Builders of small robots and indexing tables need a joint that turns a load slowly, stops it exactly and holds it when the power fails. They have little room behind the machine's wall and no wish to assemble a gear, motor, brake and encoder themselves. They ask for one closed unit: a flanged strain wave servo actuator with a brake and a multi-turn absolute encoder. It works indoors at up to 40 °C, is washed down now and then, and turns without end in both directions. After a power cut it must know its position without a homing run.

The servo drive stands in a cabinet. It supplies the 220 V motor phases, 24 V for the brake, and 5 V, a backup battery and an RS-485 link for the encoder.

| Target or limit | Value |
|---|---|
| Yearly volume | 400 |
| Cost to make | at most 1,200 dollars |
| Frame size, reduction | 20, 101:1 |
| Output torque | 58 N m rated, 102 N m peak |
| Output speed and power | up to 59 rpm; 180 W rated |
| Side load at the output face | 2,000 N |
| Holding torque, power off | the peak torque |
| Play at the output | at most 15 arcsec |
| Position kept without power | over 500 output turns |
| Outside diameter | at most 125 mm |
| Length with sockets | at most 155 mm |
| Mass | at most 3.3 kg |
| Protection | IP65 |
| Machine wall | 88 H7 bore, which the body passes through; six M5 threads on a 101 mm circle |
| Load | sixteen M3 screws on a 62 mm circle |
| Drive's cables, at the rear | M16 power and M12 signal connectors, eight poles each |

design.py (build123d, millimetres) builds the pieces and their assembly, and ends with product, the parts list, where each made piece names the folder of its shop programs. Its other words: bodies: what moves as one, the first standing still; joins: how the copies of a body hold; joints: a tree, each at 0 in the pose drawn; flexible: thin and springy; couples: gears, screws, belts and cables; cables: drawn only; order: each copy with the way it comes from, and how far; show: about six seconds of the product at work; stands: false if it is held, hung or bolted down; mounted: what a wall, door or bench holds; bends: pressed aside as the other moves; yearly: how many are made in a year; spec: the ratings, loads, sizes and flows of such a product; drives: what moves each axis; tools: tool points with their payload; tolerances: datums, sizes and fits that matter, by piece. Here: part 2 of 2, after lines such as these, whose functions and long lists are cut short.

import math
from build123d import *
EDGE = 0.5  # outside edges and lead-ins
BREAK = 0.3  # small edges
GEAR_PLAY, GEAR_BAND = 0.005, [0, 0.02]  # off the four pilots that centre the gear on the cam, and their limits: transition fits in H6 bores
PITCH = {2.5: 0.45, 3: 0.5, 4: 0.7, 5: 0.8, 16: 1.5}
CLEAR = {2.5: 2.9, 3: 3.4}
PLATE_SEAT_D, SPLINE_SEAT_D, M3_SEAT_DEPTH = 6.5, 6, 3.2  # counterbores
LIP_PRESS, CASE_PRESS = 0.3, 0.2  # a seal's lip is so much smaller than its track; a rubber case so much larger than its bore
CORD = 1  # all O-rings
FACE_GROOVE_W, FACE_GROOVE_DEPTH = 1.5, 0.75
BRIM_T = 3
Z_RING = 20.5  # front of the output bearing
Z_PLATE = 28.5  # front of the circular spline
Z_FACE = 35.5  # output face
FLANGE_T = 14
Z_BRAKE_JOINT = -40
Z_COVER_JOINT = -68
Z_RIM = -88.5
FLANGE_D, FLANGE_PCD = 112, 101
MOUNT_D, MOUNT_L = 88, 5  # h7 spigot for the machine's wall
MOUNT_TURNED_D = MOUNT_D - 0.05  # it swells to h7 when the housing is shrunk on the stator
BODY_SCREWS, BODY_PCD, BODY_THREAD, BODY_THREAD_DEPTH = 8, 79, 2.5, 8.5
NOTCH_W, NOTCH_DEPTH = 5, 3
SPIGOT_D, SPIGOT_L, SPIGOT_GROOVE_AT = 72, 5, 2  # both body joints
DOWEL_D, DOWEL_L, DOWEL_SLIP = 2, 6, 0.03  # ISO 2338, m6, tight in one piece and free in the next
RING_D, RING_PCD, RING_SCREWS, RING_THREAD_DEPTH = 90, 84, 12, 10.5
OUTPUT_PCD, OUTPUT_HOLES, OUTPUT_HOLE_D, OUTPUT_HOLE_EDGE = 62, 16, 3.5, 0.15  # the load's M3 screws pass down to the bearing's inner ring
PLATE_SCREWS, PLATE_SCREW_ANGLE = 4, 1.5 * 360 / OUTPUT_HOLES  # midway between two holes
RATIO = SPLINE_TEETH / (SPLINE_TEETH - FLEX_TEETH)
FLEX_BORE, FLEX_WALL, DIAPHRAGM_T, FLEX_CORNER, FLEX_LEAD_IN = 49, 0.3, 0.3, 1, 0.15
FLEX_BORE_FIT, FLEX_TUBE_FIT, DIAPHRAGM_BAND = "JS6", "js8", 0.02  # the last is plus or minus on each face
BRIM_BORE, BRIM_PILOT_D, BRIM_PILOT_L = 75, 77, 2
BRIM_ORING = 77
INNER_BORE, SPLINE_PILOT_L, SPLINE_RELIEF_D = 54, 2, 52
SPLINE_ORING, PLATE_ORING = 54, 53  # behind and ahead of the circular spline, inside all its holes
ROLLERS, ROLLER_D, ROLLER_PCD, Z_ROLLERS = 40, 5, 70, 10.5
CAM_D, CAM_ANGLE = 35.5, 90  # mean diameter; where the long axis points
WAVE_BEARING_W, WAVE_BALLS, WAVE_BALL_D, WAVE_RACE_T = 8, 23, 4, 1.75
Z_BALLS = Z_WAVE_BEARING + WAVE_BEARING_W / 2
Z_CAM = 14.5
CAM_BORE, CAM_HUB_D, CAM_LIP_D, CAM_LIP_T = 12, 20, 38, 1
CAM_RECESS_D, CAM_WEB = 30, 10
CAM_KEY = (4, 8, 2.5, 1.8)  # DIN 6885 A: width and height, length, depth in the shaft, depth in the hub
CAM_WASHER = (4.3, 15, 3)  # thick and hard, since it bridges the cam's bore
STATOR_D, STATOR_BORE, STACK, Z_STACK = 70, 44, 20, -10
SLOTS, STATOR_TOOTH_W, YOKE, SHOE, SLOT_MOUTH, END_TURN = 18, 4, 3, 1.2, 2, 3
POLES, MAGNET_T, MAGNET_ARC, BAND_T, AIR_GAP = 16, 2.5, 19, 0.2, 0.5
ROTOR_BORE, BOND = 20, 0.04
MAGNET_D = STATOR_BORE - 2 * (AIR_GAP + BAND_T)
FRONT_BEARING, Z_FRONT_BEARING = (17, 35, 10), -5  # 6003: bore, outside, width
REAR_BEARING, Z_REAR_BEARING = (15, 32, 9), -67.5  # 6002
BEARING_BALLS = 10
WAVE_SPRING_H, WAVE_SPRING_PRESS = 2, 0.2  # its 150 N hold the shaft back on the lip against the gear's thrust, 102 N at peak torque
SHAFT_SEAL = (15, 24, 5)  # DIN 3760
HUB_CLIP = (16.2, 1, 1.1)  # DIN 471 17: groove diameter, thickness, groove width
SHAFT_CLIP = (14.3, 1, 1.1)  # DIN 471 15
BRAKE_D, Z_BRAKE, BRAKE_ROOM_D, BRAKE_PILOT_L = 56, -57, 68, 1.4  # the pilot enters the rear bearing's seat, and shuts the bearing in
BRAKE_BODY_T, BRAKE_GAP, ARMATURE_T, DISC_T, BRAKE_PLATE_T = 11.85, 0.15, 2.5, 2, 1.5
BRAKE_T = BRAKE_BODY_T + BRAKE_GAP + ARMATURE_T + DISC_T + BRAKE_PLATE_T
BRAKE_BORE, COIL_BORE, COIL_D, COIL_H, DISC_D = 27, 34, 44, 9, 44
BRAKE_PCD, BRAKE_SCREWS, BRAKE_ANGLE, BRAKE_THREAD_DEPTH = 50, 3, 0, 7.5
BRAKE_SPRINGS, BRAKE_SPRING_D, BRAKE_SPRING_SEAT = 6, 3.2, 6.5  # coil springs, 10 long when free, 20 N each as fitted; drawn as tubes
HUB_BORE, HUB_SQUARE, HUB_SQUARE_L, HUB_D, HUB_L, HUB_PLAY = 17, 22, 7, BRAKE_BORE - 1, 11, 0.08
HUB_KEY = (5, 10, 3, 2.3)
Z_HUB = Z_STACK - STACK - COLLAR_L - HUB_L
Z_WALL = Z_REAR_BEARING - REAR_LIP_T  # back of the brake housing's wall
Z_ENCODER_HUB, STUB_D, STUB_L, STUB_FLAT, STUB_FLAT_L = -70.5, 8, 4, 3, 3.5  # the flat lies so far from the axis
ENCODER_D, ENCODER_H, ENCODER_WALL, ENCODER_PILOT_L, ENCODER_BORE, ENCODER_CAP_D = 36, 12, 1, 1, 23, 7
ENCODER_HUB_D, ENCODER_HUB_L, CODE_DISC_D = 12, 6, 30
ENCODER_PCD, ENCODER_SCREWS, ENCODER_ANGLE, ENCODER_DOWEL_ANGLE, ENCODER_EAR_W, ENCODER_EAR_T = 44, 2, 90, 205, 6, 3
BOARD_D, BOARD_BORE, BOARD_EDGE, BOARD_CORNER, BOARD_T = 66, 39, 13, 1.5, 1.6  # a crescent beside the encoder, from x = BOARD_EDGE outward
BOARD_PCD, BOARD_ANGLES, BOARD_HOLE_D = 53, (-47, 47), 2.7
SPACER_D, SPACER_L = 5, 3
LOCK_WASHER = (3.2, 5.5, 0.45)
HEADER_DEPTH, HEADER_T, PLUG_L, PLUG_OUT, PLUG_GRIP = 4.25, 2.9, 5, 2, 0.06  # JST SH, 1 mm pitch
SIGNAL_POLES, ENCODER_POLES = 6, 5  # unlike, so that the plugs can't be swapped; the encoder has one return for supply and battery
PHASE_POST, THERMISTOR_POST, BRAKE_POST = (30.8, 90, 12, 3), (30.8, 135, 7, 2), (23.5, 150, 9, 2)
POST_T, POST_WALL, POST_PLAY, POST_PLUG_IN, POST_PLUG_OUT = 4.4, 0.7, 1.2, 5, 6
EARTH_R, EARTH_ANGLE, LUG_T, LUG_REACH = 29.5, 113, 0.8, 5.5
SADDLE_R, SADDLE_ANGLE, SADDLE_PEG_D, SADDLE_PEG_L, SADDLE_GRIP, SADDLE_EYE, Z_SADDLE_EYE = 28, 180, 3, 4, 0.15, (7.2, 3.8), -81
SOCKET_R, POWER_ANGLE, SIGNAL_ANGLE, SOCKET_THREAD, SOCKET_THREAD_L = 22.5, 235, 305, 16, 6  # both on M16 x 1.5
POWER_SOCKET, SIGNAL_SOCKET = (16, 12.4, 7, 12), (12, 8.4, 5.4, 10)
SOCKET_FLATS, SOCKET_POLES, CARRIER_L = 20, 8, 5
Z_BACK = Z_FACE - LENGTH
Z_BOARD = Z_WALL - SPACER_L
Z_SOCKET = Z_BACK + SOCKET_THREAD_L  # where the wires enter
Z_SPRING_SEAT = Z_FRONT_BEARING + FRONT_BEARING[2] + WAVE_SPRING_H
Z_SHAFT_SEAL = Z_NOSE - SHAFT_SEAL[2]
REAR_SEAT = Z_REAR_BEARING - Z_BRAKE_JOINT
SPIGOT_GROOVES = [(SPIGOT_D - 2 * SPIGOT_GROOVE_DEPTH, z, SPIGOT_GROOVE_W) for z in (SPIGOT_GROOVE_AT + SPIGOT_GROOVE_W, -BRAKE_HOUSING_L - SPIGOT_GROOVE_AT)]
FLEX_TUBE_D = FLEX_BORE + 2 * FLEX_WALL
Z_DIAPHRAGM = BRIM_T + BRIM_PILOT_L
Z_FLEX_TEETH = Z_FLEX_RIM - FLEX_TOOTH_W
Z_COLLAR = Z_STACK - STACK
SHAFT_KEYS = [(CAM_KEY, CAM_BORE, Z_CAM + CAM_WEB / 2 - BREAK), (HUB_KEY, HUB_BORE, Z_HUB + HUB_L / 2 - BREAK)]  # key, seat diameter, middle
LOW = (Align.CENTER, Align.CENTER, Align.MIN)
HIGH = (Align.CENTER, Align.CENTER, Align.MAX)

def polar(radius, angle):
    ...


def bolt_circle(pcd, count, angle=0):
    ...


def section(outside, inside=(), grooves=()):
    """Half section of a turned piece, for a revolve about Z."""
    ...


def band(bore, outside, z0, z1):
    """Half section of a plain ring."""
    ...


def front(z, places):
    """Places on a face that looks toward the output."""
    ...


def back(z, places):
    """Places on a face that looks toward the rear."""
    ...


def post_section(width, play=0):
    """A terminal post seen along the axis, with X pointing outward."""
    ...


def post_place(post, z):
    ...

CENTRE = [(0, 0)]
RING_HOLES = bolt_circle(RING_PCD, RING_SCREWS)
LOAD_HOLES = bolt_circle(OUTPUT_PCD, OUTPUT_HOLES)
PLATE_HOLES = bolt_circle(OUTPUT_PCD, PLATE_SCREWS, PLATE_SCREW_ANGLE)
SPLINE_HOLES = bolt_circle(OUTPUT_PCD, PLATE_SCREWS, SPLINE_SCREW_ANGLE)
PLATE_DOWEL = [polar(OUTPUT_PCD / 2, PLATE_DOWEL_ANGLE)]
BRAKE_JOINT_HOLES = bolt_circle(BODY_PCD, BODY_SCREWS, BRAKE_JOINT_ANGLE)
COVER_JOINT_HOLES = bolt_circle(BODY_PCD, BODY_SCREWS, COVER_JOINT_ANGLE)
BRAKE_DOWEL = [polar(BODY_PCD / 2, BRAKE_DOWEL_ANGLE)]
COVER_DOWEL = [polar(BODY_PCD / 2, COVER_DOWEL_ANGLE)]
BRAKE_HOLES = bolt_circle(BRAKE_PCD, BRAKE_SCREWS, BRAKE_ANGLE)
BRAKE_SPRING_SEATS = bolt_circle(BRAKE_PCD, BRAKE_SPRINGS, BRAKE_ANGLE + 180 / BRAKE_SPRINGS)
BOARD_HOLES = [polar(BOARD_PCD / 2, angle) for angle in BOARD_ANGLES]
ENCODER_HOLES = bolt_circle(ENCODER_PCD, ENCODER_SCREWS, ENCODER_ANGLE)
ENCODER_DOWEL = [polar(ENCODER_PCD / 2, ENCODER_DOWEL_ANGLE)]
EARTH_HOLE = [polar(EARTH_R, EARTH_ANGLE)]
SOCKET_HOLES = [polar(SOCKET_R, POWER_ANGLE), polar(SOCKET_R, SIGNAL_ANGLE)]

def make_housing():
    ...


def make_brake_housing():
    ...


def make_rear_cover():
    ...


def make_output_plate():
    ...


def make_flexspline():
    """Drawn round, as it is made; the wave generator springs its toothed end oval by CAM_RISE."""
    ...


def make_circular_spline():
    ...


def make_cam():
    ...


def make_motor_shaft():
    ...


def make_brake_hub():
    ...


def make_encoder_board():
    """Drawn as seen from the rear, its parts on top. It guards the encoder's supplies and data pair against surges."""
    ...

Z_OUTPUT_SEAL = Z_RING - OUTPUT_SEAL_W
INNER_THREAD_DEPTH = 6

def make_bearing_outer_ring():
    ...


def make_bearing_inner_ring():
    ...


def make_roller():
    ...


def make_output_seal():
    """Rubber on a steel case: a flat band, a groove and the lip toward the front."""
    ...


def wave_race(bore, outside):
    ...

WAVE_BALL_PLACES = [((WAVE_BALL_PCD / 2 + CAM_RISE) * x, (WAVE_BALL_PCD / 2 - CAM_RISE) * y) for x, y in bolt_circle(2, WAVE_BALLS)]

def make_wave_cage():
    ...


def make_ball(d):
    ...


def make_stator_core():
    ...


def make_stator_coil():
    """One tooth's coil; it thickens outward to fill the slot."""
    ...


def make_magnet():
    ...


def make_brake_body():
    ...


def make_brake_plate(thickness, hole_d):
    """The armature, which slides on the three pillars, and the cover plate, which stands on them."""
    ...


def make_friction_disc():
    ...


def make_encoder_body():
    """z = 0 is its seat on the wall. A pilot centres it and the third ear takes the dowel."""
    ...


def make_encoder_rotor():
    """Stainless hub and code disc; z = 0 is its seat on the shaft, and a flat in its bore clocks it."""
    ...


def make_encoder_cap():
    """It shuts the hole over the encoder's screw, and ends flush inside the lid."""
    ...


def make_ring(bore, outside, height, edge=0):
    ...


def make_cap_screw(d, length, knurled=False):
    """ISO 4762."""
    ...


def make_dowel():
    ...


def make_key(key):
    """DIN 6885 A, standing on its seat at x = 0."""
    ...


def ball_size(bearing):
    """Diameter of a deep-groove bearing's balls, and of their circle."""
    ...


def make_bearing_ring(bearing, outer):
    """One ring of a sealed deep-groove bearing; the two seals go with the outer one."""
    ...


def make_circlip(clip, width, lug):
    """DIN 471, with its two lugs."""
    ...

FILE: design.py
def make_wave_spring():
    """A gapped ring of three waves; it presses the front bearing's outer ring toward the rear."""
    strip, width, steps = 0.55, 3.2, 24
    with BuildPart() as spring:
        for k in range(steps):
            rise = (WAVE_SPRING_H + WAVE_SPRING_PRESS - strip) * (1 - math.cos(6 * math.pi * k / steps)) / 2
            with BuildSketch(Plane.XZ.rotated((0, 0, 360 * k / steps))):
                with Locations((FRONT_BEARING[1] / 2 - BREAK, rise)):
                    Rectangle(width, strip, align=(Align.MAX, Align.MIN))
        loft(ruled=True)
    return spring.part


def make_oring(bore):
    with BuildPart() as oring:
        Torus((bore + CORD) / 2, CORD / 2)
    return oring.part


def make_shaft_seal():
    """The lip faces the gear's grease."""
    bore, outside, w = SHAFT_SEAL
    with BuildPart() as seal:
        revolve(section([(outside + CASE_PRESS, w), (outside + CASE_PRESS, 0, EDGE), (bore + 1.5, 0), (bore + 1.5, 2), (bore - LIP_PRESS, 3.5), (bore + 1.5, 4.5), (bore + 3.5, 4.5),
                         (bore + 3.5, 1.2), (outside - 2.4, 1.2), (outside - 2.4, w)]), Axis.Z)
    return seal.part


def plug_nose(width, grip=0):
    """The part of a plug that enters its post; one square end keys it."""
    w, t = width - 2 * POST_WALL + grip, POST_T - 2 * POST_WALL + grip
    with BuildSketch() as sketch:
        SlotOverall(w, t, rotation=90)
        with Locations((0, w / 2 - 0.6)):
            Rectangle(t, t, align=(Align.CENTER, Align.MIN), mode=Mode.SUBTRACT)
    return sketch.sketch


def make_post(post, length):
    """A moulded terminal post round its conductors; z = 0 is its mouth."""
    with BuildPart() as body:
        extrude(post_section(post[2]), length)
        chamfer(body.edges().group_by(Axis.Z)[0], EDGE)
        extrude(plug_nose(post[2]), POST_PLUG_IN, mode=Mode.SUBTRACT)
    return body.part


def make_post_plug(post):
    with BuildPart() as plug:
        extrude(post_section(post[2]), -POST_PLUG_OUT)
        extrude(plug_nose(post[2], PLUG_GRIP), POST_PLUG_IN - EDGE)
        chamfer(plug.edges().group_by(Axis.Z)[-1], BREAK)
    return plug.part


def make_saddle():
    """A push-in wire saddle: the leads snap in through the slit. z = 0 is the wall's back, and it stands toward -Z."""
    (width, height), wall, eye = SADDLE_EYE, 0.8, Z_SADDLE_EYE - Z_WALL
    with BuildPart() as saddle:
        revolve(section([(0, SADDLE_PEG_L), (SADDLE_PEG_D + SADDLE_GRIP, SADDLE_PEG_L, EDGE), (SADDLE_PEG_D + SADDLE_GRIP, 0), (SADDLE_PEG_D + 3, 0), (SADDLE_PEG_D + 3, -1),
                         (SADDLE_PEG_D, -1), (SADDLE_PEG_D, eye + height / 2), (0, eye + height / 2)]), Axis.Z)
        with BuildSketch(Plane.XZ):
            with Locations((0, eye)):
                RectangleRounded(width + 2 * wall, height + 2 * wall, wall + BREAK)
                RectangleRounded(width, height, BREAK, mode=Mode.SUBTRACT)
                Rectangle(0.6, height, align=(Align.CENTER, Align.MAX), mode=Mode.SUBTRACT)
        extrude(amount=2, both=True)
    return saddle.part


def make_earth_lug():
    """A ring terminal with its barrel bent up."""
    with BuildPart() as lug:
        with BuildSketch():
            Circle(3)
            with Locations((LUG_REACH / 2, 0)):
                SlotCenterToCenter(LUG_REACH, 2.8)
            Circle(1.6, mode=Mode.SUBTRACT)
        extrude(amount=LUG_T)
        with Locations((LUG_REACH, 0)):
            Cylinder(1.2, 4, align=LOW)
    return lug.part


def make_socket(kind):
    """A flange socket with male contacts, a key and an O-ring groove; z = 0 is the cover's back."""
    coupling, bore, contacts, _ = kind
    with BuildPart() as socket:
        Cylinder(SOCKET_THREAD / 2, SOCKET_THREAD_L, align=HIGH)
        with BuildSketch():
            RegularPolygon(SOCKET_FLATS / 2, 6, major_radius=False)
        extrude(amount=3.5)
        revolve(band(SOCKET_THREAD, SOCKET_THREAD + 2.7 * CORD, 0, FACE_GROOVE_DEPTH), Axis.Z, mode=Mode.SUBTRACT)
        revolve(section([(coupling, 13.5, EDGE), (coupling, 3.5)], [(bore, 13.5), (bore, 3.5)]), Axis.Z)
        with Locations(front(3.5, bolt_circle(contacts, SOCKET_POLES - 1) + CENTRE)):
            Cylinder(0.5, 7, align=LOW)
        with Locations((*polar(bore / 2 - 0.1, 180), 3.5)):
            Cylinder(0.6, 9, align=LOW)
        with Locations((0, 0, -SOCKET_THREAD_L)):
            add(make_contact_carrier(kind, grip=0), mode=Mode.SUBTRACT)
    return socket.part


def make_contact_carrier(kind, grip=PLUG_GRIP):
    """The keyed plug that takes a harness's crimp contacts into a socket's inner end."""
    with BuildPart() as carrier:
        Cylinder((kind[3] + grip) / 2, CARRIER_L, align=LOW)
        split(bisect_by=Plane.YZ.offset(kind[3] / 2 - EDGE), keep=Keep.BOTTOM)
    return carrier.part


def make_plug(poles, grip=PLUG_GRIP):
    """It stands PLUG_OUT out of its header's mouth at y = 0; the rib keys it, and its flanks grip."""
    with BuildPart() as plug:
        with Locations((0, PLUG_OUT, HEADER_HEIGHT)):
            Box(poles + 1 + grip, PLUG_L, 1.6, align=(Align.CENTER, Align.MAX, Align.CENTER))
            Box(poles - 1, PLUG_L, 1.2, align=(Align.CENTER, Align.MAX, Align.MAX))
    return plug.part


def make_header(poles):
    with BuildPart() as header:
        Box(poles + 2, HEADER_DEPTH, HEADER_T, align=(Align.CENTER, Align.MAX, Align.MIN))
        add(make_plug(poles, grip=0), mode=Mode.SUBTRACT)
    return header.part


# ---- Wiring
AXIS_HEIGHT = FLANGE_D / 2
ACTUATOR = Pos(0, 0, AXIS_HEIGHT) * Rot(90, 0, 0)  # the output faces -y
ROTOR = ACTUATOR * Rot(0, 0, CAM_ANGLE)
Z_LEAD_RING = Z_COLLAR - END_TURN - 1
Z_BOARD_TOP = Z_BOARD - BOARD_T
SIGNAL_HEADER, ENCODER_HEADER = (25.5, -9), (25.5, 9)  # on the board, seen from the output
HEADER_MOUTH, HEADER_HEIGHT = 2.6, 1.6
LUG_TURN = EARTH_ANGLE + 180
SIGNAL_LOOP = 8  # y of the far end of the signal leads' loop
SIGNAL_COLOURS = ("red", "black", "blue", "yellow", "brown", "white")
Z_HIGH_LANE, Z_LOW_LANE = Z_SADDLE_EYE - 1, Z_SADDLE_EYE + 1  # phases and earth; brake and thermistor
LANE_PITCH = 1.6  # four leads lie side by side on each level
# The power leads' service loop runs out along the wall, turns up and fans back to the socket.
LOOP_R, LOOP_ANGLE, LOOP_DROP, Z_LOOP_MIDDLE = 29.5, 280, 9.3, -76.7
FAN_R, FAN_ANGLE, FAN_PITCH = 26, 255, 2.6


def station(z):
    return list((ACTUATOR * Pos(0, 0, z)).position)


def wire(d, colour, corners):
    """A lead through these corners, bent to a little over three diameters at each."""
    way = FilletPolyline(*corners, radius=3.2 * d).moved(ACTUATOR)
    stops = [0]
    for edge in Wire(way.edges()).order_edges():
        stops.append(stops[-1] + edge.length)
    way = Wire(way.edges())
    return {"d": d, "finish": f"{colour} plastic",
            "through": [["stator", [round(v, 2) for v in way @ (s / stops[-1])], [round(v, 3) for v in way % (s / stops[-1])]] for s in stops]}


def power_lead(d, colour, start, lane, z, contact):
    """From start round the encoder, through the saddle and the service loop into one contact of the power socket; lane 0 is the innermost."""
    contacts = CENTRE + bolt_circle(POWER_SOCKET[2], SOCKET_POLES - 1)
    x, y = (a + b for a, b in zip(SOCKET_HOLES[0], contacts[contact]))
    first = math.degrees(math.atan2(start[1], start[0])) + 10
    angles = [angle for angle in range(SADDLE_ANGLE - 70, SADDLE_ANGLE + 11, 20) if angle > first]
    side, z_out = lane - 1.5, z + LOOP_DROP
    z_home, turn = 2 * Z_LOOP_MIDDLE - z_out, LOOP_ANGLE + math.degrees((z - Z_HIGH_LANE) / LOOP_R)
    loop = [polar(LOOP_R + side * LANE_PITCH, angle) for angle in (*range(SADDLE_ANGLE + 40, LOOP_ANGLE, 20), turn)]
    return wire(d, colour, [start, (*start[:2], z), *[(*polar(SADDLE_R + side * LANE_PITCH, angle), z) for angle in angles], *[(*place, z_out) for place in loop],
                            (*loop[-1], z_home), (*polar(FAN_R + side * FAN_PITCH, FAN_ANGLE), z_home), (x, y, z_home), (x, y, Z_SOCKET)])


def plug_pole(post, pole):
    """Where that pole's lead leaves the post's plug."""
    _, _, width, poles = post
    return tuple((post_place(post, Z_WALL - POST_PLUG_OUT) * Pos(0, (pole - (poles - 1) / 2) * (width - 2 * POST_WALL) / poles)).position)


EARTH_BARREL = (*(a + b for a, b in zip(EARTH_HOLE[0], polar(LUG_REACH, LUG_TURN))), Z_WALL - 4)


def doubled_back(header, way, side, z):
    """A lead's way out of a board plug that faces that way along y, and up to the level z."""
    x, y, low = header[0] + side, header[1] + way * (HEADER_MOUTH + PLUG_OUT), Z_BOARD_TOP - HEADER_HEIGHT
    return [(x, y, low), (x, y + way * 3, low), (x, y + way * 3, z)]


def encoder_lead(colour, pole):
    side, z = pole - (ENCODER_POLES - 1) / 2, Z_WALL - ENCODER_H + ENCODER_WALL
    return wire(0.7, colour, [*doubled_back(ENCODER_HEADER, 1, side, z), (ENCODER_HEADER[0] + side, -side, z), (math.sqrt((ENCODER_D / 2) ** 2 - side**2), -side, z)])


def signal_lead(colour, pole):
    """In a service loop on the board's side of the cover, so that the cover lifts far enough to unplug it."""
    side, z = (SIGNAL_POLES - 1) / 2 - pole, Z_SOCKET + 2.3
    x, y = SOCKET_HOLES[1][0] - side, SOCKET_HOLES[1][1] + math.sqrt((SIGNAL_SOCKET[2] / 2) ** 2 - side**2) * (-1) ** pole
    return wire(0.7, colour, [*doubled_back(SIGNAL_HEADER, -1, side, z), (SIGNAL_HEADER[0] + side, SIGNAL_LOOP + side, z), (x, SIGNAL_LOOP + side, z), (x, y, z), (x, y, Z_SOCKET)])


if __name__ == "__main__":
    m3_ring, m3_plate, m3_spline = make_cap_screw(3, 30, knurled=True), make_cap_screw(3, 16), make_cap_screw(3, 10)
    body_screw, cover_screw, brake_screw, board_screw, ear_screw = (make_cap_screw(2.5, length) for length in (30, 25, 25, 10, 8))
    roller, roller_spacer, ball = make_roller(), make_ring(1, 3.5, 0.3), make_ball(WAVE_BALL_D)
    (front_ball, front_pcd), (rear_ball, rear_pcd) = ((make_ball(d), pcd) for d, pcd in map(ball_size, (FRONT_BEARING, REAR_BEARING)))
    coil, magnet, dowel = make_stator_coil(), make_magnet(), make_dowel()
    brim_oring, socket_oring, body_oring = make_oring(BRIM_ORING), make_oring(SOCKET_THREAD), make_oring(SPIGOT_D - 2 * CORD)
    pillar = make_ring(2.7, 4.4, BRAKE_GAP + ARMATURE_T + DISC_T)
    brake_spring = make_ring(BRAKE_SPRING_D - 1, BRAKE_SPRING_D, BRAKE_SPRING_SEAT)
    spacer, lock_washer = make_ring(BOARD_HOLE_D, SPACER_D, SPACER_L), make_ring(*LOCK_WASHER)
    SIGNAL_MOUTH = ACTUATOR * back(Z_BOARD_TOP, [SIGNAL_HEADER])[0] * Pos(0, HEADER_MOUTH)
    ENCODER_MOUTH = ACTUATOR * back(Z_BOARD_TOP, [ENCODER_HEADER])[0] * Rot(0, 0, 180) * Pos(0, HEADER_MOUTH)
    WAVE_BEARING = ROTOR * Pos(0, 0, Z_BALLS)
    Z_ARMATURE = Z_BRAKE + BRAKE_BODY_T
    DOWELS = ((Z_BRAKE_JOINT, BRAKE_DOWEL), (Z_COVER_JOINT, COVER_DOWEL), (Z_PLATE, PLATE_DOWEL), (Z_WALL, ENCODER_DOWEL))

    assembly = Compound(children=[
        ACTUATOR * make_housing(),  # Housing-1
        ACTUATOR * Pos(0, 0, Z_BRAKE_JOINT) * make_brake_housing(),  # Brake housing-1
        ACTUATOR * Pos(0, 0, Z_COVER_JOINT) * make_rear_cover(),  # Rear cover-1
        ACTUATOR * Pos(0, 0, Z_PLATE) * make_output_plate(),  # Output plate-1
        ACTUATOR * make_flexspline(),  # Flexspline-1
        ACTUATOR * Pos(0, 0, Z_RING) * make_circular_spline(),  # Circular spline-1
        ROTOR * Pos(0, 0, Z_CAM) * make_cam(),  # Wave cam-1
        ROTOR * make_motor_shaft(),  # Motor shaft-1
        ROTOR * Pos(0, 0, Z_HUB) * make_brake_hub(),  # Brake hub-1
        ACTUATOR * Pos(0, 0, Z_BOARD) * Rot(0, 180, 0) * make_encoder_board(),  # Encoder board-1
        ACTUATOR * make_bearing_outer_ring(),  # Output bearing outer ring-1
        ACTUATOR * make_bearing_inner_ring(),  # Output bearing inner ring-1
        *[ACTUATOR * Rot(0, 0, 360 * k / ROLLERS) * Pos(ROLLER_PCD / 2, 0, Z_ROLLERS) * Rot(0, 45 * (-1) ** k, 0) * roller for k in range(ROLLERS)],  # Cross roller
        *[ACTUATOR * Rot(0, 0, 360 * (k + 0.5) / ROLLERS) * Pos(ROLLER_PCD / 2, 0.15, Z_ROLLERS) * Rot(90, 0, 0) * roller_spacer for k in range(ROLLERS)],  # Roller spacer
        ACTUATOR * Pos(0, 0, Z_OUTPUT_SEAL) * make_output_seal(),  # Output seal-1
        WAVE_BEARING * wave_race(CAM_D, CAM_D + 2 * WAVE_RACE_T),  # Flexible bearing inner race-1
        WAVE_BEARING * wave_race(FLEX_BORE - 2 * WAVE_RACE_T, FLEX_BORE),  # Flexible bearing outer race-1
        WAVE_BEARING * make_wave_cage(),  # Flexible bearing cage-1
        *[WAVE_BEARING * Pos(x, y) * ball for x, y in WAVE_BALL_PLACES],  # Flexible bearing ball
        ROTOR * Pos(CAM_BORE / 2 - CAM_KEY[2], 0, SHAFT_KEYS[0][2]) * make_key(CAM_KEY),  # Cam key-1
        ROTOR * Pos(0, 0, Z_CAM + CAM_WEB) * make_ring(*CAM_WASHER),  # Cam washer-1
        ROTOR * Pos(0, 0, Z_CAM + CAM_WEB + CAM_WASHER[2]) * make_cap_screw(4, 10),  # Cam screw-1
        ACTUATOR * Pos(0, 0, Z_SHAFT_SEAL) * make_shaft_seal(),  # Shaft seal-1
        ACTUATOR * Pos(0, 0, Z_SPRING_SEAT - WAVE_SPRING_H - WAVE_SPRING_PRESS / 2) * make_wave_spring(),  # Wave spring-1
        ACTUATOR * Pos(0, 0, Z_FRONT_BEARING) * make_bearing_ring(FRONT_BEARING, True),  # Front bearing outer ring-1
        ROTOR * Pos(0, 0, Z_FRONT_BEARING) * make_bearing_ring(FRONT_BEARING, False),  # Front bearing inner ring-1
        *[ROTOR * place * front_ball for place in front(Z_FRONT_BEARING + FRONT_BEARING[2] / 2, bolt_circle(front_pcd, BEARING_BALLS))],  # Front bearing ball
        ACTUATOR * Pos(0, 0, Z_REAR_BEARING) * make_bearing_ring(REAR_BEARING, True),  # Rear bearing outer ring-1
        ROTOR * Pos(0, 0, Z_REAR_BEARING) * make_bearing_ring(REAR_BEARING, False),  # Rear bearing inner ring-1
        *[ROTOR * place * rear_ball for place in front(Z_REAR_BEARING + REAR_BEARING[2] / 2, bolt_circle(rear_pcd, BEARING_BALLS))],  # Rear bearing ball
        ROTOR * Pos(0, 0, Z_REAR_BEARING - SHAFT_CLIP[1]) * make_circlip(SHAFT_CLIP, 2, 3.4),  # Shaft circlip-1
        ROTOR * Pos(0, 0, Z_HUB - HUB_CLIP[1]) * Rot(0, 0, 180) * make_circlip(HUB_CLIP, 2.2, 3.6),  # Hub circlip-1
        ACTUATOR * Pos(0, 0, Z_COLLAR) * make_stator_core(),  # Stator core-1
        *[ACTUATOR * Pos(0, 0, Z_COLLAR + STACK / 2) * Rot(0, 0, 360 * k / SLOTS) * coil for k in range(SLOTS)],  # Stator coil
        ACTUATOR * Pos(0, 0, Z_LEAD_RING) * make_ring(STATOR_BORE + 6, STATOR_D - 5, 1),  # Stator lead ring-1
        ACTUATOR * post_place(PHASE_POST, Z_WALL) * make_post(PHASE_POST, Z_LEAD_RING - Z_WALL),  # Phase post-1
        ACTUATOR * post_place(THERMISTOR_POST, Z_WALL) * make_post(THERMISTOR_POST, Z_LEAD_RING - Z_WALL),  # Thermistor post-1
        ROTOR * Pos(0, 0, Z_COLLAR) * make_ring(ROTOR_BORE, MAGNET_D - 2 * MAGNET_T, STACK, BREAK),  # Rotor sleeve-1
        *[ROTOR * Pos(0, 0, Z_COLLAR) * Rot(0, 0, 360 * k / POLES) * magnet for k in range(POLES)],  # Rotor magnet
        ROTOR * Pos(0, 0, Z_COLLAR) * make_ring(MAGNET_D, MAGNET_D + 2 * BAND_T, STACK),  # Rotor band-1

        ROTOR * Pos(HUB_BORE / 2 - HUB_KEY[2], 0, SHAFT_KEYS[1][2]) * make_key(HUB_KEY),  # Hub key-1
        ACTUATOR * Pos(0, 0, Z_BRAKE) * make_brake_body(),  # Brake body-1
        ACTUATOR * Pos(0, 0, Z_BRAKE + BRAKE_BODY_T - BREAK - COIL_H) * make_ring(COIL_BORE, COIL_D, COIL_H),  # Brake coil-1
        *[ACTUATOR * place * brake_spring for place in front(Z_BRAKE + BRAKE_BODY_T - BRAKE_SPRING_SEAT, BRAKE_SPRING_SEATS)],  # Brake spring
        *[ACTUATOR * place * pillar for place in front(Z_BRAKE + BRAKE_BODY_T, BRAKE_HOLES)],  # Brake pillar
        ACTUATOR * Pos(0, 0, Z_ARMATURE) * make_brake_plate(ARMATURE_T, 4.5),  # Brake armature-1
        ROTOR * Pos(0, 0, Z_ARMATURE + ARMATURE_T + BRAKE_GAP / 2) * make_friction_disc(),  # Brake disc-1
        ACTUATOR * Pos(0, 0, Z_BRAKE + BRAKE_T - BRAKE_PLATE_T) * make_brake_plate(BRAKE_PLATE_T, CLEAR[2.5]),  # Brake plate-1
        *[ACTUATOR * place * brake_screw for place in front(Z_BRAKE + BRAKE_T, BRAKE_HOLES)],  # Brake screw
        ACTUATOR * post_place(BRAKE_POST, Z_WALL) * make_post(BRAKE_POST, Z_BRAKE - Z_WALL),  # Brake post-1
        ACTUATOR * Pos(0, 0, Z_WALL) * make_encoder_body(),  # Encoder body-1
        ROTOR * Pos(0, 0, Z_ENCODER_HUB) * make_encoder_rotor(),  # Encoder rotor-1
        ACTUATOR * back(Z_WALL - ENCODER_H, CENTRE)[0] * make_encoder_cap(),  # Encoder cap-1
        *[ACTUATOR * place * ear_screw for place in back(Z_WALL - ENCODER_EAR_T, ENCODER_HOLES)],  # Encoder body screw
        ROTOR * back(Z_ENCODER_HUB - ENCODER_HUB_L, CENTRE)[0] * lock_washer,  # Lock washer-1
        ROTOR * back(Z_ENCODER_HUB - ENCODER_HUB_L - LOCK_WASHER[2], CENTRE)[0] * make_cap_screw(3, 8),  # Encoder screw-1
        *[ACTUATOR * place * spacer for place in front(Z_BOARD, BOARD_HOLES)],  # Board spacer
        *[ACTUATOR * place * board_screw for place in back(Z_BOARD_TOP, BOARD_HOLES)],  # Board screw
        ACTUATOR * post_place(PHASE_POST, Z_WALL) * make_post_plug(PHASE_POST),  # Phase plug-1
        ACTUATOR * post_place(THERMISTOR_POST, Z_WALL) * make_post_plug(THERMISTOR_POST),  # Thermistor plug-1
        ACTUATOR * post_place(BRAKE_POST, Z_WALL) * make_post_plug(BRAKE_POST),  # Brake plug-1
        ACTUATOR * Rot(0, 0, SADDLE_ANGLE) * Pos(SADDLE_R, 0, Z_WALL) * make_saddle(),  # Wire saddle-1
        ACTUATOR * back(Z_WALL, EARTH_HOLE)[0] * Rot(0, 0, -LUG_TURN) * make_earth_lug(),  # Earth lug-1
        ACTUATOR * back(Z_WALL - LUG_T, EARTH_HOLE)[0] * lock_washer,  # Lock washer-2
        ACTUATOR * back(Z_WALL - LUG_T - LOCK_WASHER[2], EARTH_HOLE)[0] * make_cap_screw(3, 6),  # Earth screw-1
        ACTUATOR * back(Z_BACK, SOCKET_HOLES)[0] * make_socket(POWER_SOCKET),  # Power socket-1
        ACTUATOR * back(Z_BACK, SOCKET_HOLES)[1] * make_socket(SIGNAL_SOCKET),  # Signal socket-1
        ACTUATOR * back(Z_SOCKET, SOCKET_HOLES)[0] * make_contact_carrier(POWER_SOCKET),  # Power contact carrier-1
        ACTUATOR * back(Z_SOCKET, SOCKET_HOLES)[1] * make_contact_carrier(SIGNAL_SOCKET),  # Signal contact carrier-1
        SIGNAL_MOUTH * make_header(SIGNAL_POLES),  # Signal header-1
        SIGNAL_MOUTH * make_plug(SIGNAL_POLES),  # Signal plug-1
        ENCODER_MOUTH * make_header(ENCODER_POLES),  # Encoder header-1
        ENCODER_MOUTH * make_plug(ENCODER_POLES),  # Encoder plug-1
        *[ACTUATOR * Pos(0, 0, z) * brim_oring for z in (-FACE_GROOVE_DEPTH / 2, BRIM_T + FACE_GROOVE_DEPTH / 2)],  # Brim O-ring
        ACTUATOR * Pos(0, 0, Z_RING - FACE_GROOVE_DEPTH / 2) * make_oring(SPLINE_ORING),  # Spline O-ring-1
        ACTUATOR * Pos(0, 0, Z_PLATE + FACE_GROOVE_DEPTH / 2) * make_oring(PLATE_ORING),  # Plate O-ring-1
        *[ACTUATOR * place * socket_oring for place in back(Z_BACK - FACE_GROOVE_DEPTH / 2, SOCKET_HOLES)],  # Socket O-ring
        *[ACTUATOR * Pos(0, 0, Z_BRAKE_JOINT + z - width / 2) * body_oring for _, z, width in SPIGOT_GROOVES],  # Body O-ring
        *[ACTUATOR * Pos(x, y, z - DOWEL_L / 2) * dowel for z, [(x, y)] in DOWELS],  # Dowel
        *[ACTUATOR * place * m3_ring for place in front(Z_RING, RING_HOLES)],  # Ring screw
        *[ACTUATOR * place * m3_plate for place in front(Z_FACE - M3_SEAT_DEPTH, PLATE_HOLES)],  # Plate screw
        *[ACTUATOR * place * m3_spline for place in front(Z_PLATE - M3_SEAT_DEPTH, SPLINE_HOLES)],  # Spline screw
        *[ACTUATOR * place * body_screw for place in back(Z_COVER_JOINT + NOTCH_DEPTH, BRAKE_JOINT_HOLES)],  # Body screw
        *[ACTUATOR * place * cover_screw for place in back(Z_RIM + NOTCH_DEPTH, COVER_JOINT_HOLES)],  # Cover screw
    ])


def copies(name, count):
    return [f"{name}-{k + 1}" for k in range(count)]


def put(names, way, travel):
    return {"put": names if isinstance(names, list) else [names], "from": way, "travel": travel}


FORE, AFT, ABOVE, BELOW = [0, -1, 0], [0, 1, 0], [0, 0, 1], [0, 0, -1]
HARD_ALUMINIUM, ALLOY_STEEL, DUCTILE_IRON = "aluminium 7075-T6", "alloy steel 42CrMo4", "ductile iron"
OUTPUT_BEARING = "cross roller bearing 54 x 90 x 17.5 for a size 20 hat gear, with lip seal"
FLEXIBLE_BEARING = "flexible ball bearing 35.5 x 49 x 8, class P5, radial play 0.025 to 0.035"
MOTOR = "frameless torque motor 70 x 20, 18 slots, 16 poles, 220 V 2.56 A, with terminal posts and a thermistor in reinforced insulation"
BRAKE = "spring-applied brake 56 x 18, 24 V 9 W, 1.3 N m, with terminal post"
ENCODER = "absolute encoder kit 36 x 12, closed, 8 bore, 23 bits a turn and 16 bits of turns, RS-485, 5 V 0.6 W"
BOARD_PLUGS = (("Signal", SIGNAL_POLES), ("Encoder", ENCODER_POLES))

OUTPUT_BEARING_PARTS = ["Output bearing outer ring-1", "Output bearing inner ring-1", "Output seal-1", *copies("Cross roller", ROLLERS), *copies("Roller spacer", ROLLERS)]
FLEXIBLE_BEARING_PARTS = ["Flexible bearing inner race-1", "Flexible bearing outer race-1", "Flexible bearing cage-1", *copies("Flexible bearing ball", WAVE_BALLS)]
FRONT_BEARING_PARTS, REAR_BEARING_PARTS = ([f"{end} bearing outer ring-1", f"{end} bearing inner ring-1", *copies(f"{end} bearing ball", BEARING_BALLS)] for end in ("Front", "Rear"))
STATOR_PARTS = ["Stator core-1", "Stator lead ring-1", "Phase post-1", "Thermistor post-1", *copies("Stator coil", SLOTS)]
ROTOR_PARTS = ["Rotor sleeve-1", "Rotor band-1", *copies("Rotor magnet", POLES)]
BRAKE_PARTS = ["Brake body-1", "Brake coil-1", "Brake armature-1", "Brake disc-1", "Brake plate-1", "Brake post-1", *copies("Brake spring", BRAKE_SPRINGS), *copies("Brake pillar", BRAKE_SCREWS)]

product = {
    "name": "Flanged strain wave servo actuator, size 20, 101:1, with brake",
    "yearly": 400,
    "pieces": {
        "Housing": {"folder": "housing", "material": HARD_ALUMINIUM, "finish": "aluminium"},
        "Brake housing": {"folder": "brake_housing", "material": HARD_ALUMINIUM, "finish": "aluminium"},
        "Rear cover": {"folder": "rear_cover", "material": HARD_ALUMINIUM, "finish": "aluminium"},
        "Output plate": {"folder": "output_plate", "material": HARD_ALUMINIUM, "finish": "aluminium"},
        "Flexspline": {"folder": "flexspline", "material": ALLOY_STEEL, "finish": "steel", "flexible": True},
        "Circular spline": {"folder": "circular_spline", "material": DUCTILE_IRON, "finish": "blackened steel"},
        "Wave cam": {"folder": "wave_cam", "material": ALLOY_STEEL, "finish": "steel"},
        "Motor shaft": {"folder": "motor_shaft", "material": ALLOY_STEEL, "finish": "steel"},
        "Brake hub": {"folder": "brake_hub", "material": "steel C45", "finish": "blackened steel"},
        "Encoder board": {"folder": "encoder_board", "material": "FR4", "finish": "green plastic"},
        "Output bearing outer ring": {"bought": OUTPUT_BEARING, "material": "bearing steel 100Cr6", "finish": "blackened steel", "grams": 252},
        "Output bearing inner ring": {"bought": OUTPUT_BEARING, "material": "bearing steel 100Cr6", "finish": "blackened steel", "grams": 148,
                                      "threads": [{"male": False, "d": 3, "pitch": PITCH[3], "from": [x, y, Z_RING], "to": [x, y, Z_RING - INNER_THREAD_DEPTH]}
                                                  for x, y in LOAD_HOLES + PLATE_HOLES + SPLINE_HOLES]},
        "Cross roller": {"bought": OUTPUT_BEARING, "material": "bearing steel 100Cr6", "finish": "steel", "grams": 0.75},
        "Roller spacer": {"bought": OUTPUT_BEARING, "material": "PA6", "finish": "white plastic", "grams": 0.01},
        "Output seal": {"bought": OUTPUT_BEARING, "material": "rubber NBR", "finish": "black rubber", "grams": 7},
        "Flexible bearing inner race": {"bought": FLEXIBLE_BEARING, "material": "bearing steel 100Cr6", "finish": "steel", "grams": 12},
        "Flexible bearing outer race": {"bought": FLEXIBLE_BEARING, "material": "bearing steel 100Cr6", "finish": "steel", "grams": 16},
        "Flexible bearing cage": {"bought": FLEXIBLE_BEARING, "material": "PA6", "finish": "white plastic", "grams": 0.8},
        "Flexible bearing ball": {"bought": FLEXIBLE_BEARING, "material": "bearing steel 100Cr6", "finish": "steel", "grams": 0.26},
        "Stator core": {"bought": MOTOR, "material": "electrical steel M270-35A", "finish": "steel", "grams": 212},
        "Stator coil": {"bought": MOTOR, "material": "copper", "finish": "copper", "grams": 8.5},
        "Stator lead ring": {"bought": MOTOR, "material": "FR4", "finish": "black plastic", "grams": 4},
        "Phase post": {"bought": MOTOR, "material": "PBT-GF30 V0", "finish": "black plastic", "grams": 3},
        "Thermistor post": {"bought": MOTOR, "material": "PBT-GF30 V0", "finish": "black plastic", "grams": 1.5},
        "Rotor sleeve": {"bought": MOTOR, "material": "steel C45", "finish": "steel", "grams": 124},
        "Rotor magnet": {"bought": MOTOR, "material": "NdFeB", "finish": "nickel", "grams": 2.5},
        "Rotor band": {"bought": MOTOR, "material": "stainless steel 304", "finish": "steel", "grams": 4},
        "Brake body": {"bought": BRAKE, "material": "mild steel S235", "finish": "zinc steel", "grams": 129},
        "Brake coil": {"bought": BRAKE, "material": "copper", "finish": "copper", "grams": 30},
        "Brake spring": {"bought": BRAKE, "material": "spring steel", "finish": "steel", "grams": 0.1},
        "Brake pillar": {"bought": BRAKE, "material": "stainless steel 304", "finish": "steel", "grams": 0.3},
        "Brake armature": {"bought": BRAKE, "material": "mild steel S235", "finish": "zinc steel", "grams": 36},
        "Brake disc": {"bought": BRAKE, "material": "phenolic laminate", "finish": "brown plastic", "grams": 4},
        "Brake plate": {"bought": BRAKE, "material": "mild steel S235", "finish": "zinc steel", "grams": 22},
        "Brake post": {"bought": BRAKE, "material": "PBT-GF30 V0", "finish": "black plastic", "grams": 0.6},
        **{f"{end} bearing {part}": {"bought": f"sealed ball bearing {kind}", "material": "bearing steel 100Cr6", "finish": "steel", "grams": grams}
           for end, kind, weights in (("Front", "6003-2RS 17 x 35 x 10", (21, 13, 0.47)), ("Rear", "6002-2RS 15 x 32 x 9", (16.5, 9.5, 0.4)))
           for part, grams in zip(("outer ring", "inner ring", "ball"), weights)},
        "Wave spring": {"bought": "wave spring for a 35 bore, 3 waves, 3.7 free, 150 N at 2", "material": "spring steel", "finish": "steel", "grams": 1.4, "flexible": True},
        "Shaft circlip": {"bought": "circlip DIN 471 15 x 1", "material": "spring steel", "finish": "blackened steel", "grams": 0.7, "flexible": True},
        "Hub circlip": {"bought": "circlip DIN 471 17 x 1", "material": "spring steel", "finish": "blackened steel", "grams": 0.8, "flexible": True},
        "Cam key": {"bought": "parallel key DIN 6885 A 4 x 4 x 8", "material": "steel C45", "finish": "steel", "grams": 0.9},
        "Hub key": {"bought": "parallel key DIN 6885 A 5 x 5 x 10", "material": "steel C45", "finish": "steel", "grams": 1.8},
        "Cam washer": {"bought": "hardened washer 4.3 x 15 x 3, 45 HRC", "material": "steel C45", "finish": "blackened steel", "grams": 3.8},
        "Shaft seal": {"bought": "shaft seal DIN 3760 A 15 x 24 x 5", "material": "rubber FKM", "finish": "brown rubber", "grams": 3},
        "Encoder body": {"bought": ENCODER, "material": "PPS-GF40", "finish": "black plastic", "grams": 12},
        "Encoder rotor": {"bought": ENCODER, "material": "stainless steel 430", "finish": "steel", "grams": 7},
        "Encoder cap": {"bought": "blanking plug for a 7 hole", "material": "silicone", "finish": "black rubber", "grams": 0.1},
        "Board spacer": {"bought": "surface-mount spacer 2.7 x 5 x 3, tinned", "material": "brass C360", "finish": "tin", "grams": 0.35},
        "Phase plug": {"bought": "keyed crimp plug, 3 poles, 400 V 7 A", "material": "PBT-GF30 V0", "finish": "white plastic", "grams": 0.8},
        "Thermistor plug": {"bought": "keyed crimp plug, 2 poles, 7 wide", "material": "PBT-GF30 V0", "finish": "white plastic", "grams": 0.4},
        "Brake plug": {"bought": "keyed crimp plug, 2 poles, 9 wide, 3 A", "material": "PBT-GF30 V0", "finish": "white plastic", "grams": 0.5},
        "Wire saddle": {"bought": "push-in wire saddle for a 3 hole", "material": "PA6 V0", "finish": "white plastic", "grams": 0.2},
        "Earth lug": {"bought": "ring terminal M3, bent, for 0.5 mm2", "material": "copper", "finish": "tin", "grams": 0.4},
        **{name: {"bought": kind, "material": "brass C360", "finish": "nickel", "grams": grams,
                  "threads": [{"male": True, "d": SOCKET_THREAD, "pitch": PITCH[SOCKET_THREAD], "from": [0, 0, 0], "to": [0, 0, -SOCKET_THREAD_L]}]}
           for name, kind, grams in (("Power socket", "sealed flange socket M16, 3 poles and earth 630 V 8 A, 4 signal poles", 25),
                                     ("Signal socket", "sealed flange socket M12 A-coded, 8 poles, 30 V 2 A", 20))},
        "Power contact carrier": {"bought": "keyed crimp contact carrier for an M16 flange socket", "material": "PBT-GF30 V0", "finish": "black plastic", "grams": 1.2},
        "Signal contact carrier": {"bought": "keyed crimp contact carrier for an M12 flange socket", "material": "PBT-GF30 V0", "finish": "black plastic", "grams": 0.8},
        **{f"{end} header": {"bought": f"header JST SM{poles:02d}B-SRSS-TB", "material": "PA6", "finish": "white plastic", "grams": 0.1} for end, poles in BOARD_PLUGS},
        **{f"{end} plug": {"bought": f"plug JST SHR-{poles:02d}V-S", "material": "PBT-GF30", "finish": "white plastic", "grams": 0.08} for end, poles in BOARD_PLUGS},
        "Lock washer": {"bought": "serrated lock washer M3, captive on its screw", "material": "spring steel", "finish": "zinc steel", "grams": 0.06},
        "Brim O-ring": {"bought": f"ORING {BRIM_ORING}x{CORD}", "material": "rubber NBR"},
        "Spline O-ring": {"bought": f"ORING {SPLINE_ORING}x{CORD}", "material": "rubber NBR"},
        "Plate O-ring": {"bought": f"ORING {PLATE_ORING}x{CORD}", "material": "rubber NBR"},
        "Socket O-ring": {"bought": f"ORING {SOCKET_THREAD}x{CORD}", "material": "rubber NBR"},
        "Body O-ring": {"bought": f"ORING {SPIGOT_D - 2 * CORD}x{CORD}", "material": "rubber NBR"},
        "Dowel": {"bought": f"ISO2338 {DOWEL_D}x{DOWEL_L}"},
        **{name: {"bought": f"ISO4762 {size}", "finish": "blackened steel"} for name, size in (
            ("Ring screw", "M3x30"), ("Plate screw", "M3x16"), ("Spline screw", "M3x10"), ("Cam screw", "M4x10"), ("Body screw", "M2.5x30"),
            ("Cover screw", "M2.5x25"), ("Board screw", "M2.5x10"), ("Encoder screw", "M3x8"), ("Encoder body screw", "M2.5x8"), ("Earth screw", "M3x6"))},
        "Brake screw": {"bought": "ISO4762 M2.5x25", "material": "stainless steel 304", "finish": "steel"},  # not magnetic, since it goes in past the rotor
    },
    "bodies": {
        "stator": ["Housing-1"],
        "output": ["Output plate-1", "Circular spline-1", "Output bearing inner ring-1", "Spline O-ring-1", "Plate O-ring-1", "Dowel-3",
                   *copies("Plate screw", PLATE_SCREWS), *copies("Spline screw", PLATE_SCREWS)],
        "rotor": ["Motor shaft-1", "Wave cam-1", *FLEXIBLE_BEARING_PARTS, "Cam key-1", "Cam washer-1", "Cam screw-1", *FRONT_BEARING_PARTS[1:], *REAR_BEARING_PARTS[1:],
                  *ROTOR_PARTS, "Brake hub-1", "Hub key-1", "Hub circlip-1", "Brake disc-1", "Shaft circlip-1", "Encoder rotor-1", "Lock washer-1", "Encoder screw-1"],
    },
    "joins": [
        ["Stator core-1", "Housing-1", "press"], ["Rotor sleeve-1", "Motor shaft-1", "glue"], ["Wave cam-1", "Motor shaft-1", "press"],
        ["Shaft seal-1", "Housing-1", "press"], ["Flexible bearing inner race-1", "Wave cam-1", "press"],
        ["Front bearing inner ring-1", "Motor shaft-1", "press"], ["Rear bearing inner ring-1", "Motor shaft-1", "press"],
        ["Encoder cap-1", "Encoder body-1", "press"], ["Wire saddle-1", "Brake housing-1", "press"],
        ["Dowel-1", "Housing-1", "press"], ["Dowel-2", "Brake housing-1", "press"], ["Dowel-3", "Circular spline-1", "press"], ["Dowel-4", "Brake housing-1", "press"],
        ["Shaft circlip-1", "Motor shaft-1", "snap"], ["Hub circlip-1", "Motor shaft-1", "snap"],
        # Headers and spacers are reflowed with the rest of the board; plugs and carriers hold by friction ribs and pull out by hand
        *[[name, "Encoder board-1", "solder"] for name in ("Signal header-1", "Encoder header-1", *copies("Board spacer", len(BOARD_HOLES)))],
        *[[f"{end} plug-1", f"{end} header-1", "press"] for end in ("Signal", "Encoder")],
        *[[f"{end} plug-1", f"{end} post-1", "press"] for end in ("Phase", "Thermistor", "Brake")],
        *[[f"{end} contact carrier-1", f"{end} socket-1", "press"] for end in ("Power", "Signal")],
    ],
    "joints": [
        {"name": "output", "type": "hinge", "on": "stator", "moves": "output", "at": station(Z_ROLLERS), "axis": FORE},
        {"name": "motor", "type": "hinge", "on": "stator", "moves": "rotor", "at": station(Z_FRONT_BEARING), "axis": FORE},
    ],
    # The flexspline stands still, so each turn of the cam moves the circular spline on by two teeth, the same way round.
    "couples": [{"follows": "motor", "drive": "output", "ratio": RATIO, "between": ["Flexible bearing outer race-1", "Circular spline-1"]}],
    "bends": [["Flexspline-1", "Flexible bearing outer race-1"], ["Flexspline-1", "Circular spline-1"]],
    "drives": [{"joint": "output", "by": ["Stator core-1", "Rotor sleeve-1"], "rated": 58, "peak": 102, "speed": 354, "brake": True}],
    "tools": [{"on": "Output plate-1", "at": station(Z_FACE), "payload_kg": 10}],
    # Rails, all from the servo drive in its own cabinet, where their fuses and the battery are:
    #   motor: three phases, 220 V, 2.56 A rated and 4.51 A peak; power socket to the phase plug, brown, black and grey, 0.34 mm2
    #   brake: 24 V, 0.38 A, from the drive's brake output, which its stop circuit cuts; power socket to the brake plug, red and blue
    #   winding thermistor: from the drive's isolated sensor input; power socket to the thermistor plug, white pair; it touches no encoder circuit
    #   earth: the power socket's earth contact to the lug on the brake housing, and on through bare, screwed faces to housing and cover
    #   encoder: 5 V, 0.12 A, a 3.6 V battery, 20 uA, and the RS-485 pair to the drive's feedback input; signal socket to J1 (six poles), and J2 (five) to the encoder
    # Both harnesses come crimped and tested, and pass through no hole. All power leads have 600 V ETFE insulation, and the saddle
    # keeps them on their own side of the encoder. Nothing that turns is open to the cover's room.
    # Each harness has a service loop, so that the cover stands open on its lower edge while the contact carriers go in or come out.
    "cables": [
        power_lead(1.2, "green", EARTH_BARREL, 0, Z_HIGH_LANE, 3),
        power_lead(1.2, "brown", plug_pole(PHASE_POST, 0), 1, Z_HIGH_LANE, 0),
        power_lead(1.2, "black", plug_pole(PHASE_POST, 1), 2, Z_HIGH_LANE, 4),
        power_lead(1.2, "grey", plug_pole(PHASE_POST, 2), 3, Z_HIGH_LANE, 5),
        power_lead(1, "blue", plug_pole(BRAKE_POST, 1), 0, Z_LOW_LANE, 2),
        power_lead(1, "red", plug_pole(BRAKE_POST, 0), 1, Z_LOW_LANE, 1),
        power_lead(1, "white", plug_pole(THERMISTOR_POST, 0), 2, Z_LOW_LANE, 7),
        power_lead(1, "white", plug_pole(THERMISTOR_POST, 1), 3, Z_LOW_LANE, 6),
        *[encoder_lead(SIGNAL_COLOURS[pole], pole) for pole in range(ENCODER_POLES)],
        *[signal_lead(SIGNAL_COLOURS[pole], pole) for pole in range(SIGNAL_POLES)],
    ],
    # Teeth, flexspline wall and flexible bearing are greased before they go in; the grease is not drawn
    # Torques, N m: ring, spline and plate screws 2; cam 2.5; body and cover 0.9; brake, encoder hub and earth 0.6; board 0.3; encoder body 0.2.
    # All screws but the earth's take thread locker.
    "order": [
        {"put": ["Housing-1"]},
        put(STATOR_PARTS, AFT, 45), put("Shaft seal-1", FORE, 15), put("Wave spring-1", AFT, 55), put("Dowel-1", AFT, 10),
        {"group": "rotor", "steps": [
            {"put": ["Motor shaft-1"]},
            put(ROTOR_PARTS, FORE, 60), put(FRONT_BEARING_PARTS, FORE, 35),
            put("Hub key-1", ABOVE, 20), put("Brake hub-1", AFT, 45), put("Hub circlip-1", AFT, 35),
            # The brake goes onto its hub in the open, released by 24 V at its post, so that the disc finds the square and centres itself.
            put(BRAKE_PARTS, AFT, 45), put(REAR_BEARING_PARTS, AFT, 25), put("Shaft circlip-1", AFT, 15),
            {"group": "brake housing", "steps": [
                {"put": ["Brake housing-1"]},
                put("Body O-ring-1", FORE, 10), put("Body O-ring-2", AFT, 10), put(["Dowel-2", "Dowel-4"], AFT, 15), put("Wire saddle-1", AFT, 10)]},
            put("@brake housing", AFT, 45), put(copies("Brake screw", BRAKE_SCREWS), FORE, 60)]},
        # The rotor goes in held at both ends: by the brake housing, and by a guide sleeve on its nose, which also shields the seal's lip.
        put("@rotor", AFT, 100), put(copies("Body screw", BODY_SCREWS), AFT, 40), put("Cam key-1", ABOVE, 20),
        # Two guide studs in the ring screws' holes clock the flexspline, and a sleeve that bears only on its brim pushes it home.
        put("Brim O-ring-1", FORE, 30), put("Flexspline-1", FORE, 35),
        # Both splines and the wave generator are a set, matched on an arbor: its cam is of the lowest grade that leaves 10 arcsec of play at most.
        # The wave generator goes in while the flexspline's mouth stands free, and a stud in the shaft's thread draws the cam home.
        {"group": "wave generator", "steps": [{"put": ["Wave cam-1"]}, put(FLEXIBLE_BEARING_PARTS, AFT, 20)]},
        put("@wave generator", FORE, 25), put("Cam washer-1", FORE, 15), put("Cam screw-1", FORE, 20),
        # The circular spline's pilot centres it on its bearing. Its chamfered teeth go over the sprung flexspline as it is turned by up to one tooth.
        {"group": "output bearing", "steps": [
            {"put": OUTPUT_BEARING_PARTS},
            put("Brim O-ring-2", AFT, 10), put("Spline O-ring-1", FORE, 10), put("Circular spline-1", FORE, 15),
            put(copies("Spline screw", PLATE_SCREWS), FORE, 20), put("Dowel-3", FORE, 10)]},
        # The pilots centre the gear on the cam with no setting; the ring screws, tightened crosswise, draw the bearing home on the brim.
        put("@output bearing", FORE, 35), put(copies("Ring screw", RING_SCREWS), FORE, 40),
        {"group": "plate", "steps": [{"put": ["Output plate-1"]}, put("Plate O-ring-1", AFT, 10)]},
        put("@plate", FORE, 15), put(copies("Plate screw", PLATE_SCREWS), FORE, 25),
        {"group": "encoder screw", "steps": [{"put": ["Encoder screw-1"]}, put("Lock washer-1", FORE, 12)]},
        put(["Encoder body-1", "Encoder rotor-1"], AFT, 15), put(copies("Encoder body screw", ENCODER_SCREWS), AFT, 20),
        put("@encoder screw", AFT, 15), put("Encoder cap-1", AFT, 10),
        {"group": "earth screw", "steps": [{"put": ["Earth screw-1"]}, put("Lock washer-2", FORE, 12)]},
        put("Earth lug-1", AFT, 15), put("@earth screw", AFT, 15),
        {"group": "board", "steps": [
            {"put": ["Encoder board-1"]},
            put(["Signal header-1", "Encoder header-1"], AFT, 10), put(copies("Board spacer", len(BOARD_HOLES)), FORE, 10)]},
        put("@board", AFT, 15), put(copies("Board screw", len(BOARD_HOLES)), AFT, 20),
        put("Signal plug-1", BELOW, 4), put("Encoder plug-1", ABOVE, 4), put(["Phase plug-1", "Thermistor plug-1", "Brake plug-1"], AFT, 15),
        {"group": "cover", "steps": [
            {"put": ["Rear cover-1"]},
            put(copies("Socket O-ring", 2), AFT, 10), put(["Power socket-1", "Signal socket-1"], AFT, 15),
            put(["Power contact carrier-1", "Signal contact carrier-1"], FORE, 30)]},
        put("@cover", AFT, 25), put(copies("Cover screw", BODY_SCREWS), AFT, 35),
    ],
    "show": [{"move": {"output": 180}, "seconds": 2}, {"move": {"output": 90}, "seconds": 1.2}, {"move": {"output": 360}, "seconds": 2.8}],
    # Each pilot of the gear is cut in one chucking with the bore that it runs true to.
    # Housing (once shrunk on), brake housing, flexspline, output bearing and circular spline are measured and paired,
    # so that the circular spline sits less than 0.013 off the cam.
    "tolerances": {
        "Housing": {"features": [
            {"at": [MOUNT_TURNED_D / 2, 0, -FLANGE_T - MOUNT_L / 2], "size": "js6"},
            {"at": [(BRIM_BORE - GEAR_PLAY) / 2, 0, (BRIM_T - EDGE) / 2], "size": GEAR_BAND},
            {"at": [FRONT_BEARING[1] / 2, 0, Z_FRONT_BEARING + FRONT_BEARING[2] / 2], "size": "H6"},
            {"at": [SPIGOT_D / 2, 0, Z_BRAKE_JOINT + SPIGOT_L / 2], "size": "H6"}]},
        "Brake housing": {"features": [
            *[{"at": [(SPIGOT_D - GEAR_PLAY) / 2, 0, z], "size": GEAR_BAND} for z in (SPIGOT_GROOVE_AT / 2, SPIGOT_L - SPIGOT_GROOVE_AT / 2)],
            {"at": [REAR_BEARING[1] / 2, 0, REAR_SEAT + REAR_BEARING[2] / 2], "size": "H6"}]},
        "Flexspline": {"features": [
            {"at": [FLEX_BORE / 2, 0, Z_BALLS], "size": FLEX_BORE_FIT},
            {"at": [FLEX_TUBE_D / 2, 0, (Z_DIAPHRAGM + Z_FLEX_TEETH) / 2], "size": FLEX_TUBE_FIT},
            *[{"at": [(FLEX_BORE + BRIM_BORE) / 4, 0, z], "place": DIAPHRAGM_BAND} for z in (Z_DIAPHRAGM, Z_DIAPHRAGM - DIAPHRAGM_T)],
            {"at": [BRIM_BORE / 2, 0, BRIM_T / 2], "size": "H6"},
            {"at": [(BRIM_PILOT_D - GEAR_PLAY) / 2, 0, BRIM_T + BRIM_PILOT_L / 2], "size": GEAR_BAND}]},
        "Circular spline": {"features": [{"at": [(INNER_BORE - GEAR_PLAY) / 2, 0, -SPLINE_PILOT_L / 2], "size": GEAR_BAND}]},
    },
    "stands": False,
    "mounted": ["Housing-1"],
    "spec": {"grams": 3010, "size": [FLANGE_D, None, FLANGE_D], "volts": 220, "watts": 180, "ip": 65,
             "mates": [["Housing-1", f"PCD {FLANGE_PCD}"], ["Output plate-1", f"PCD {OUTPUT_PCD}"]],
             "loads": [{"joint": "output", "newton_metres": 102}, {"on": "Output plate-1", "newtons": 2000, "way": BELOW, "at": station(Z_FACE)}]},
}
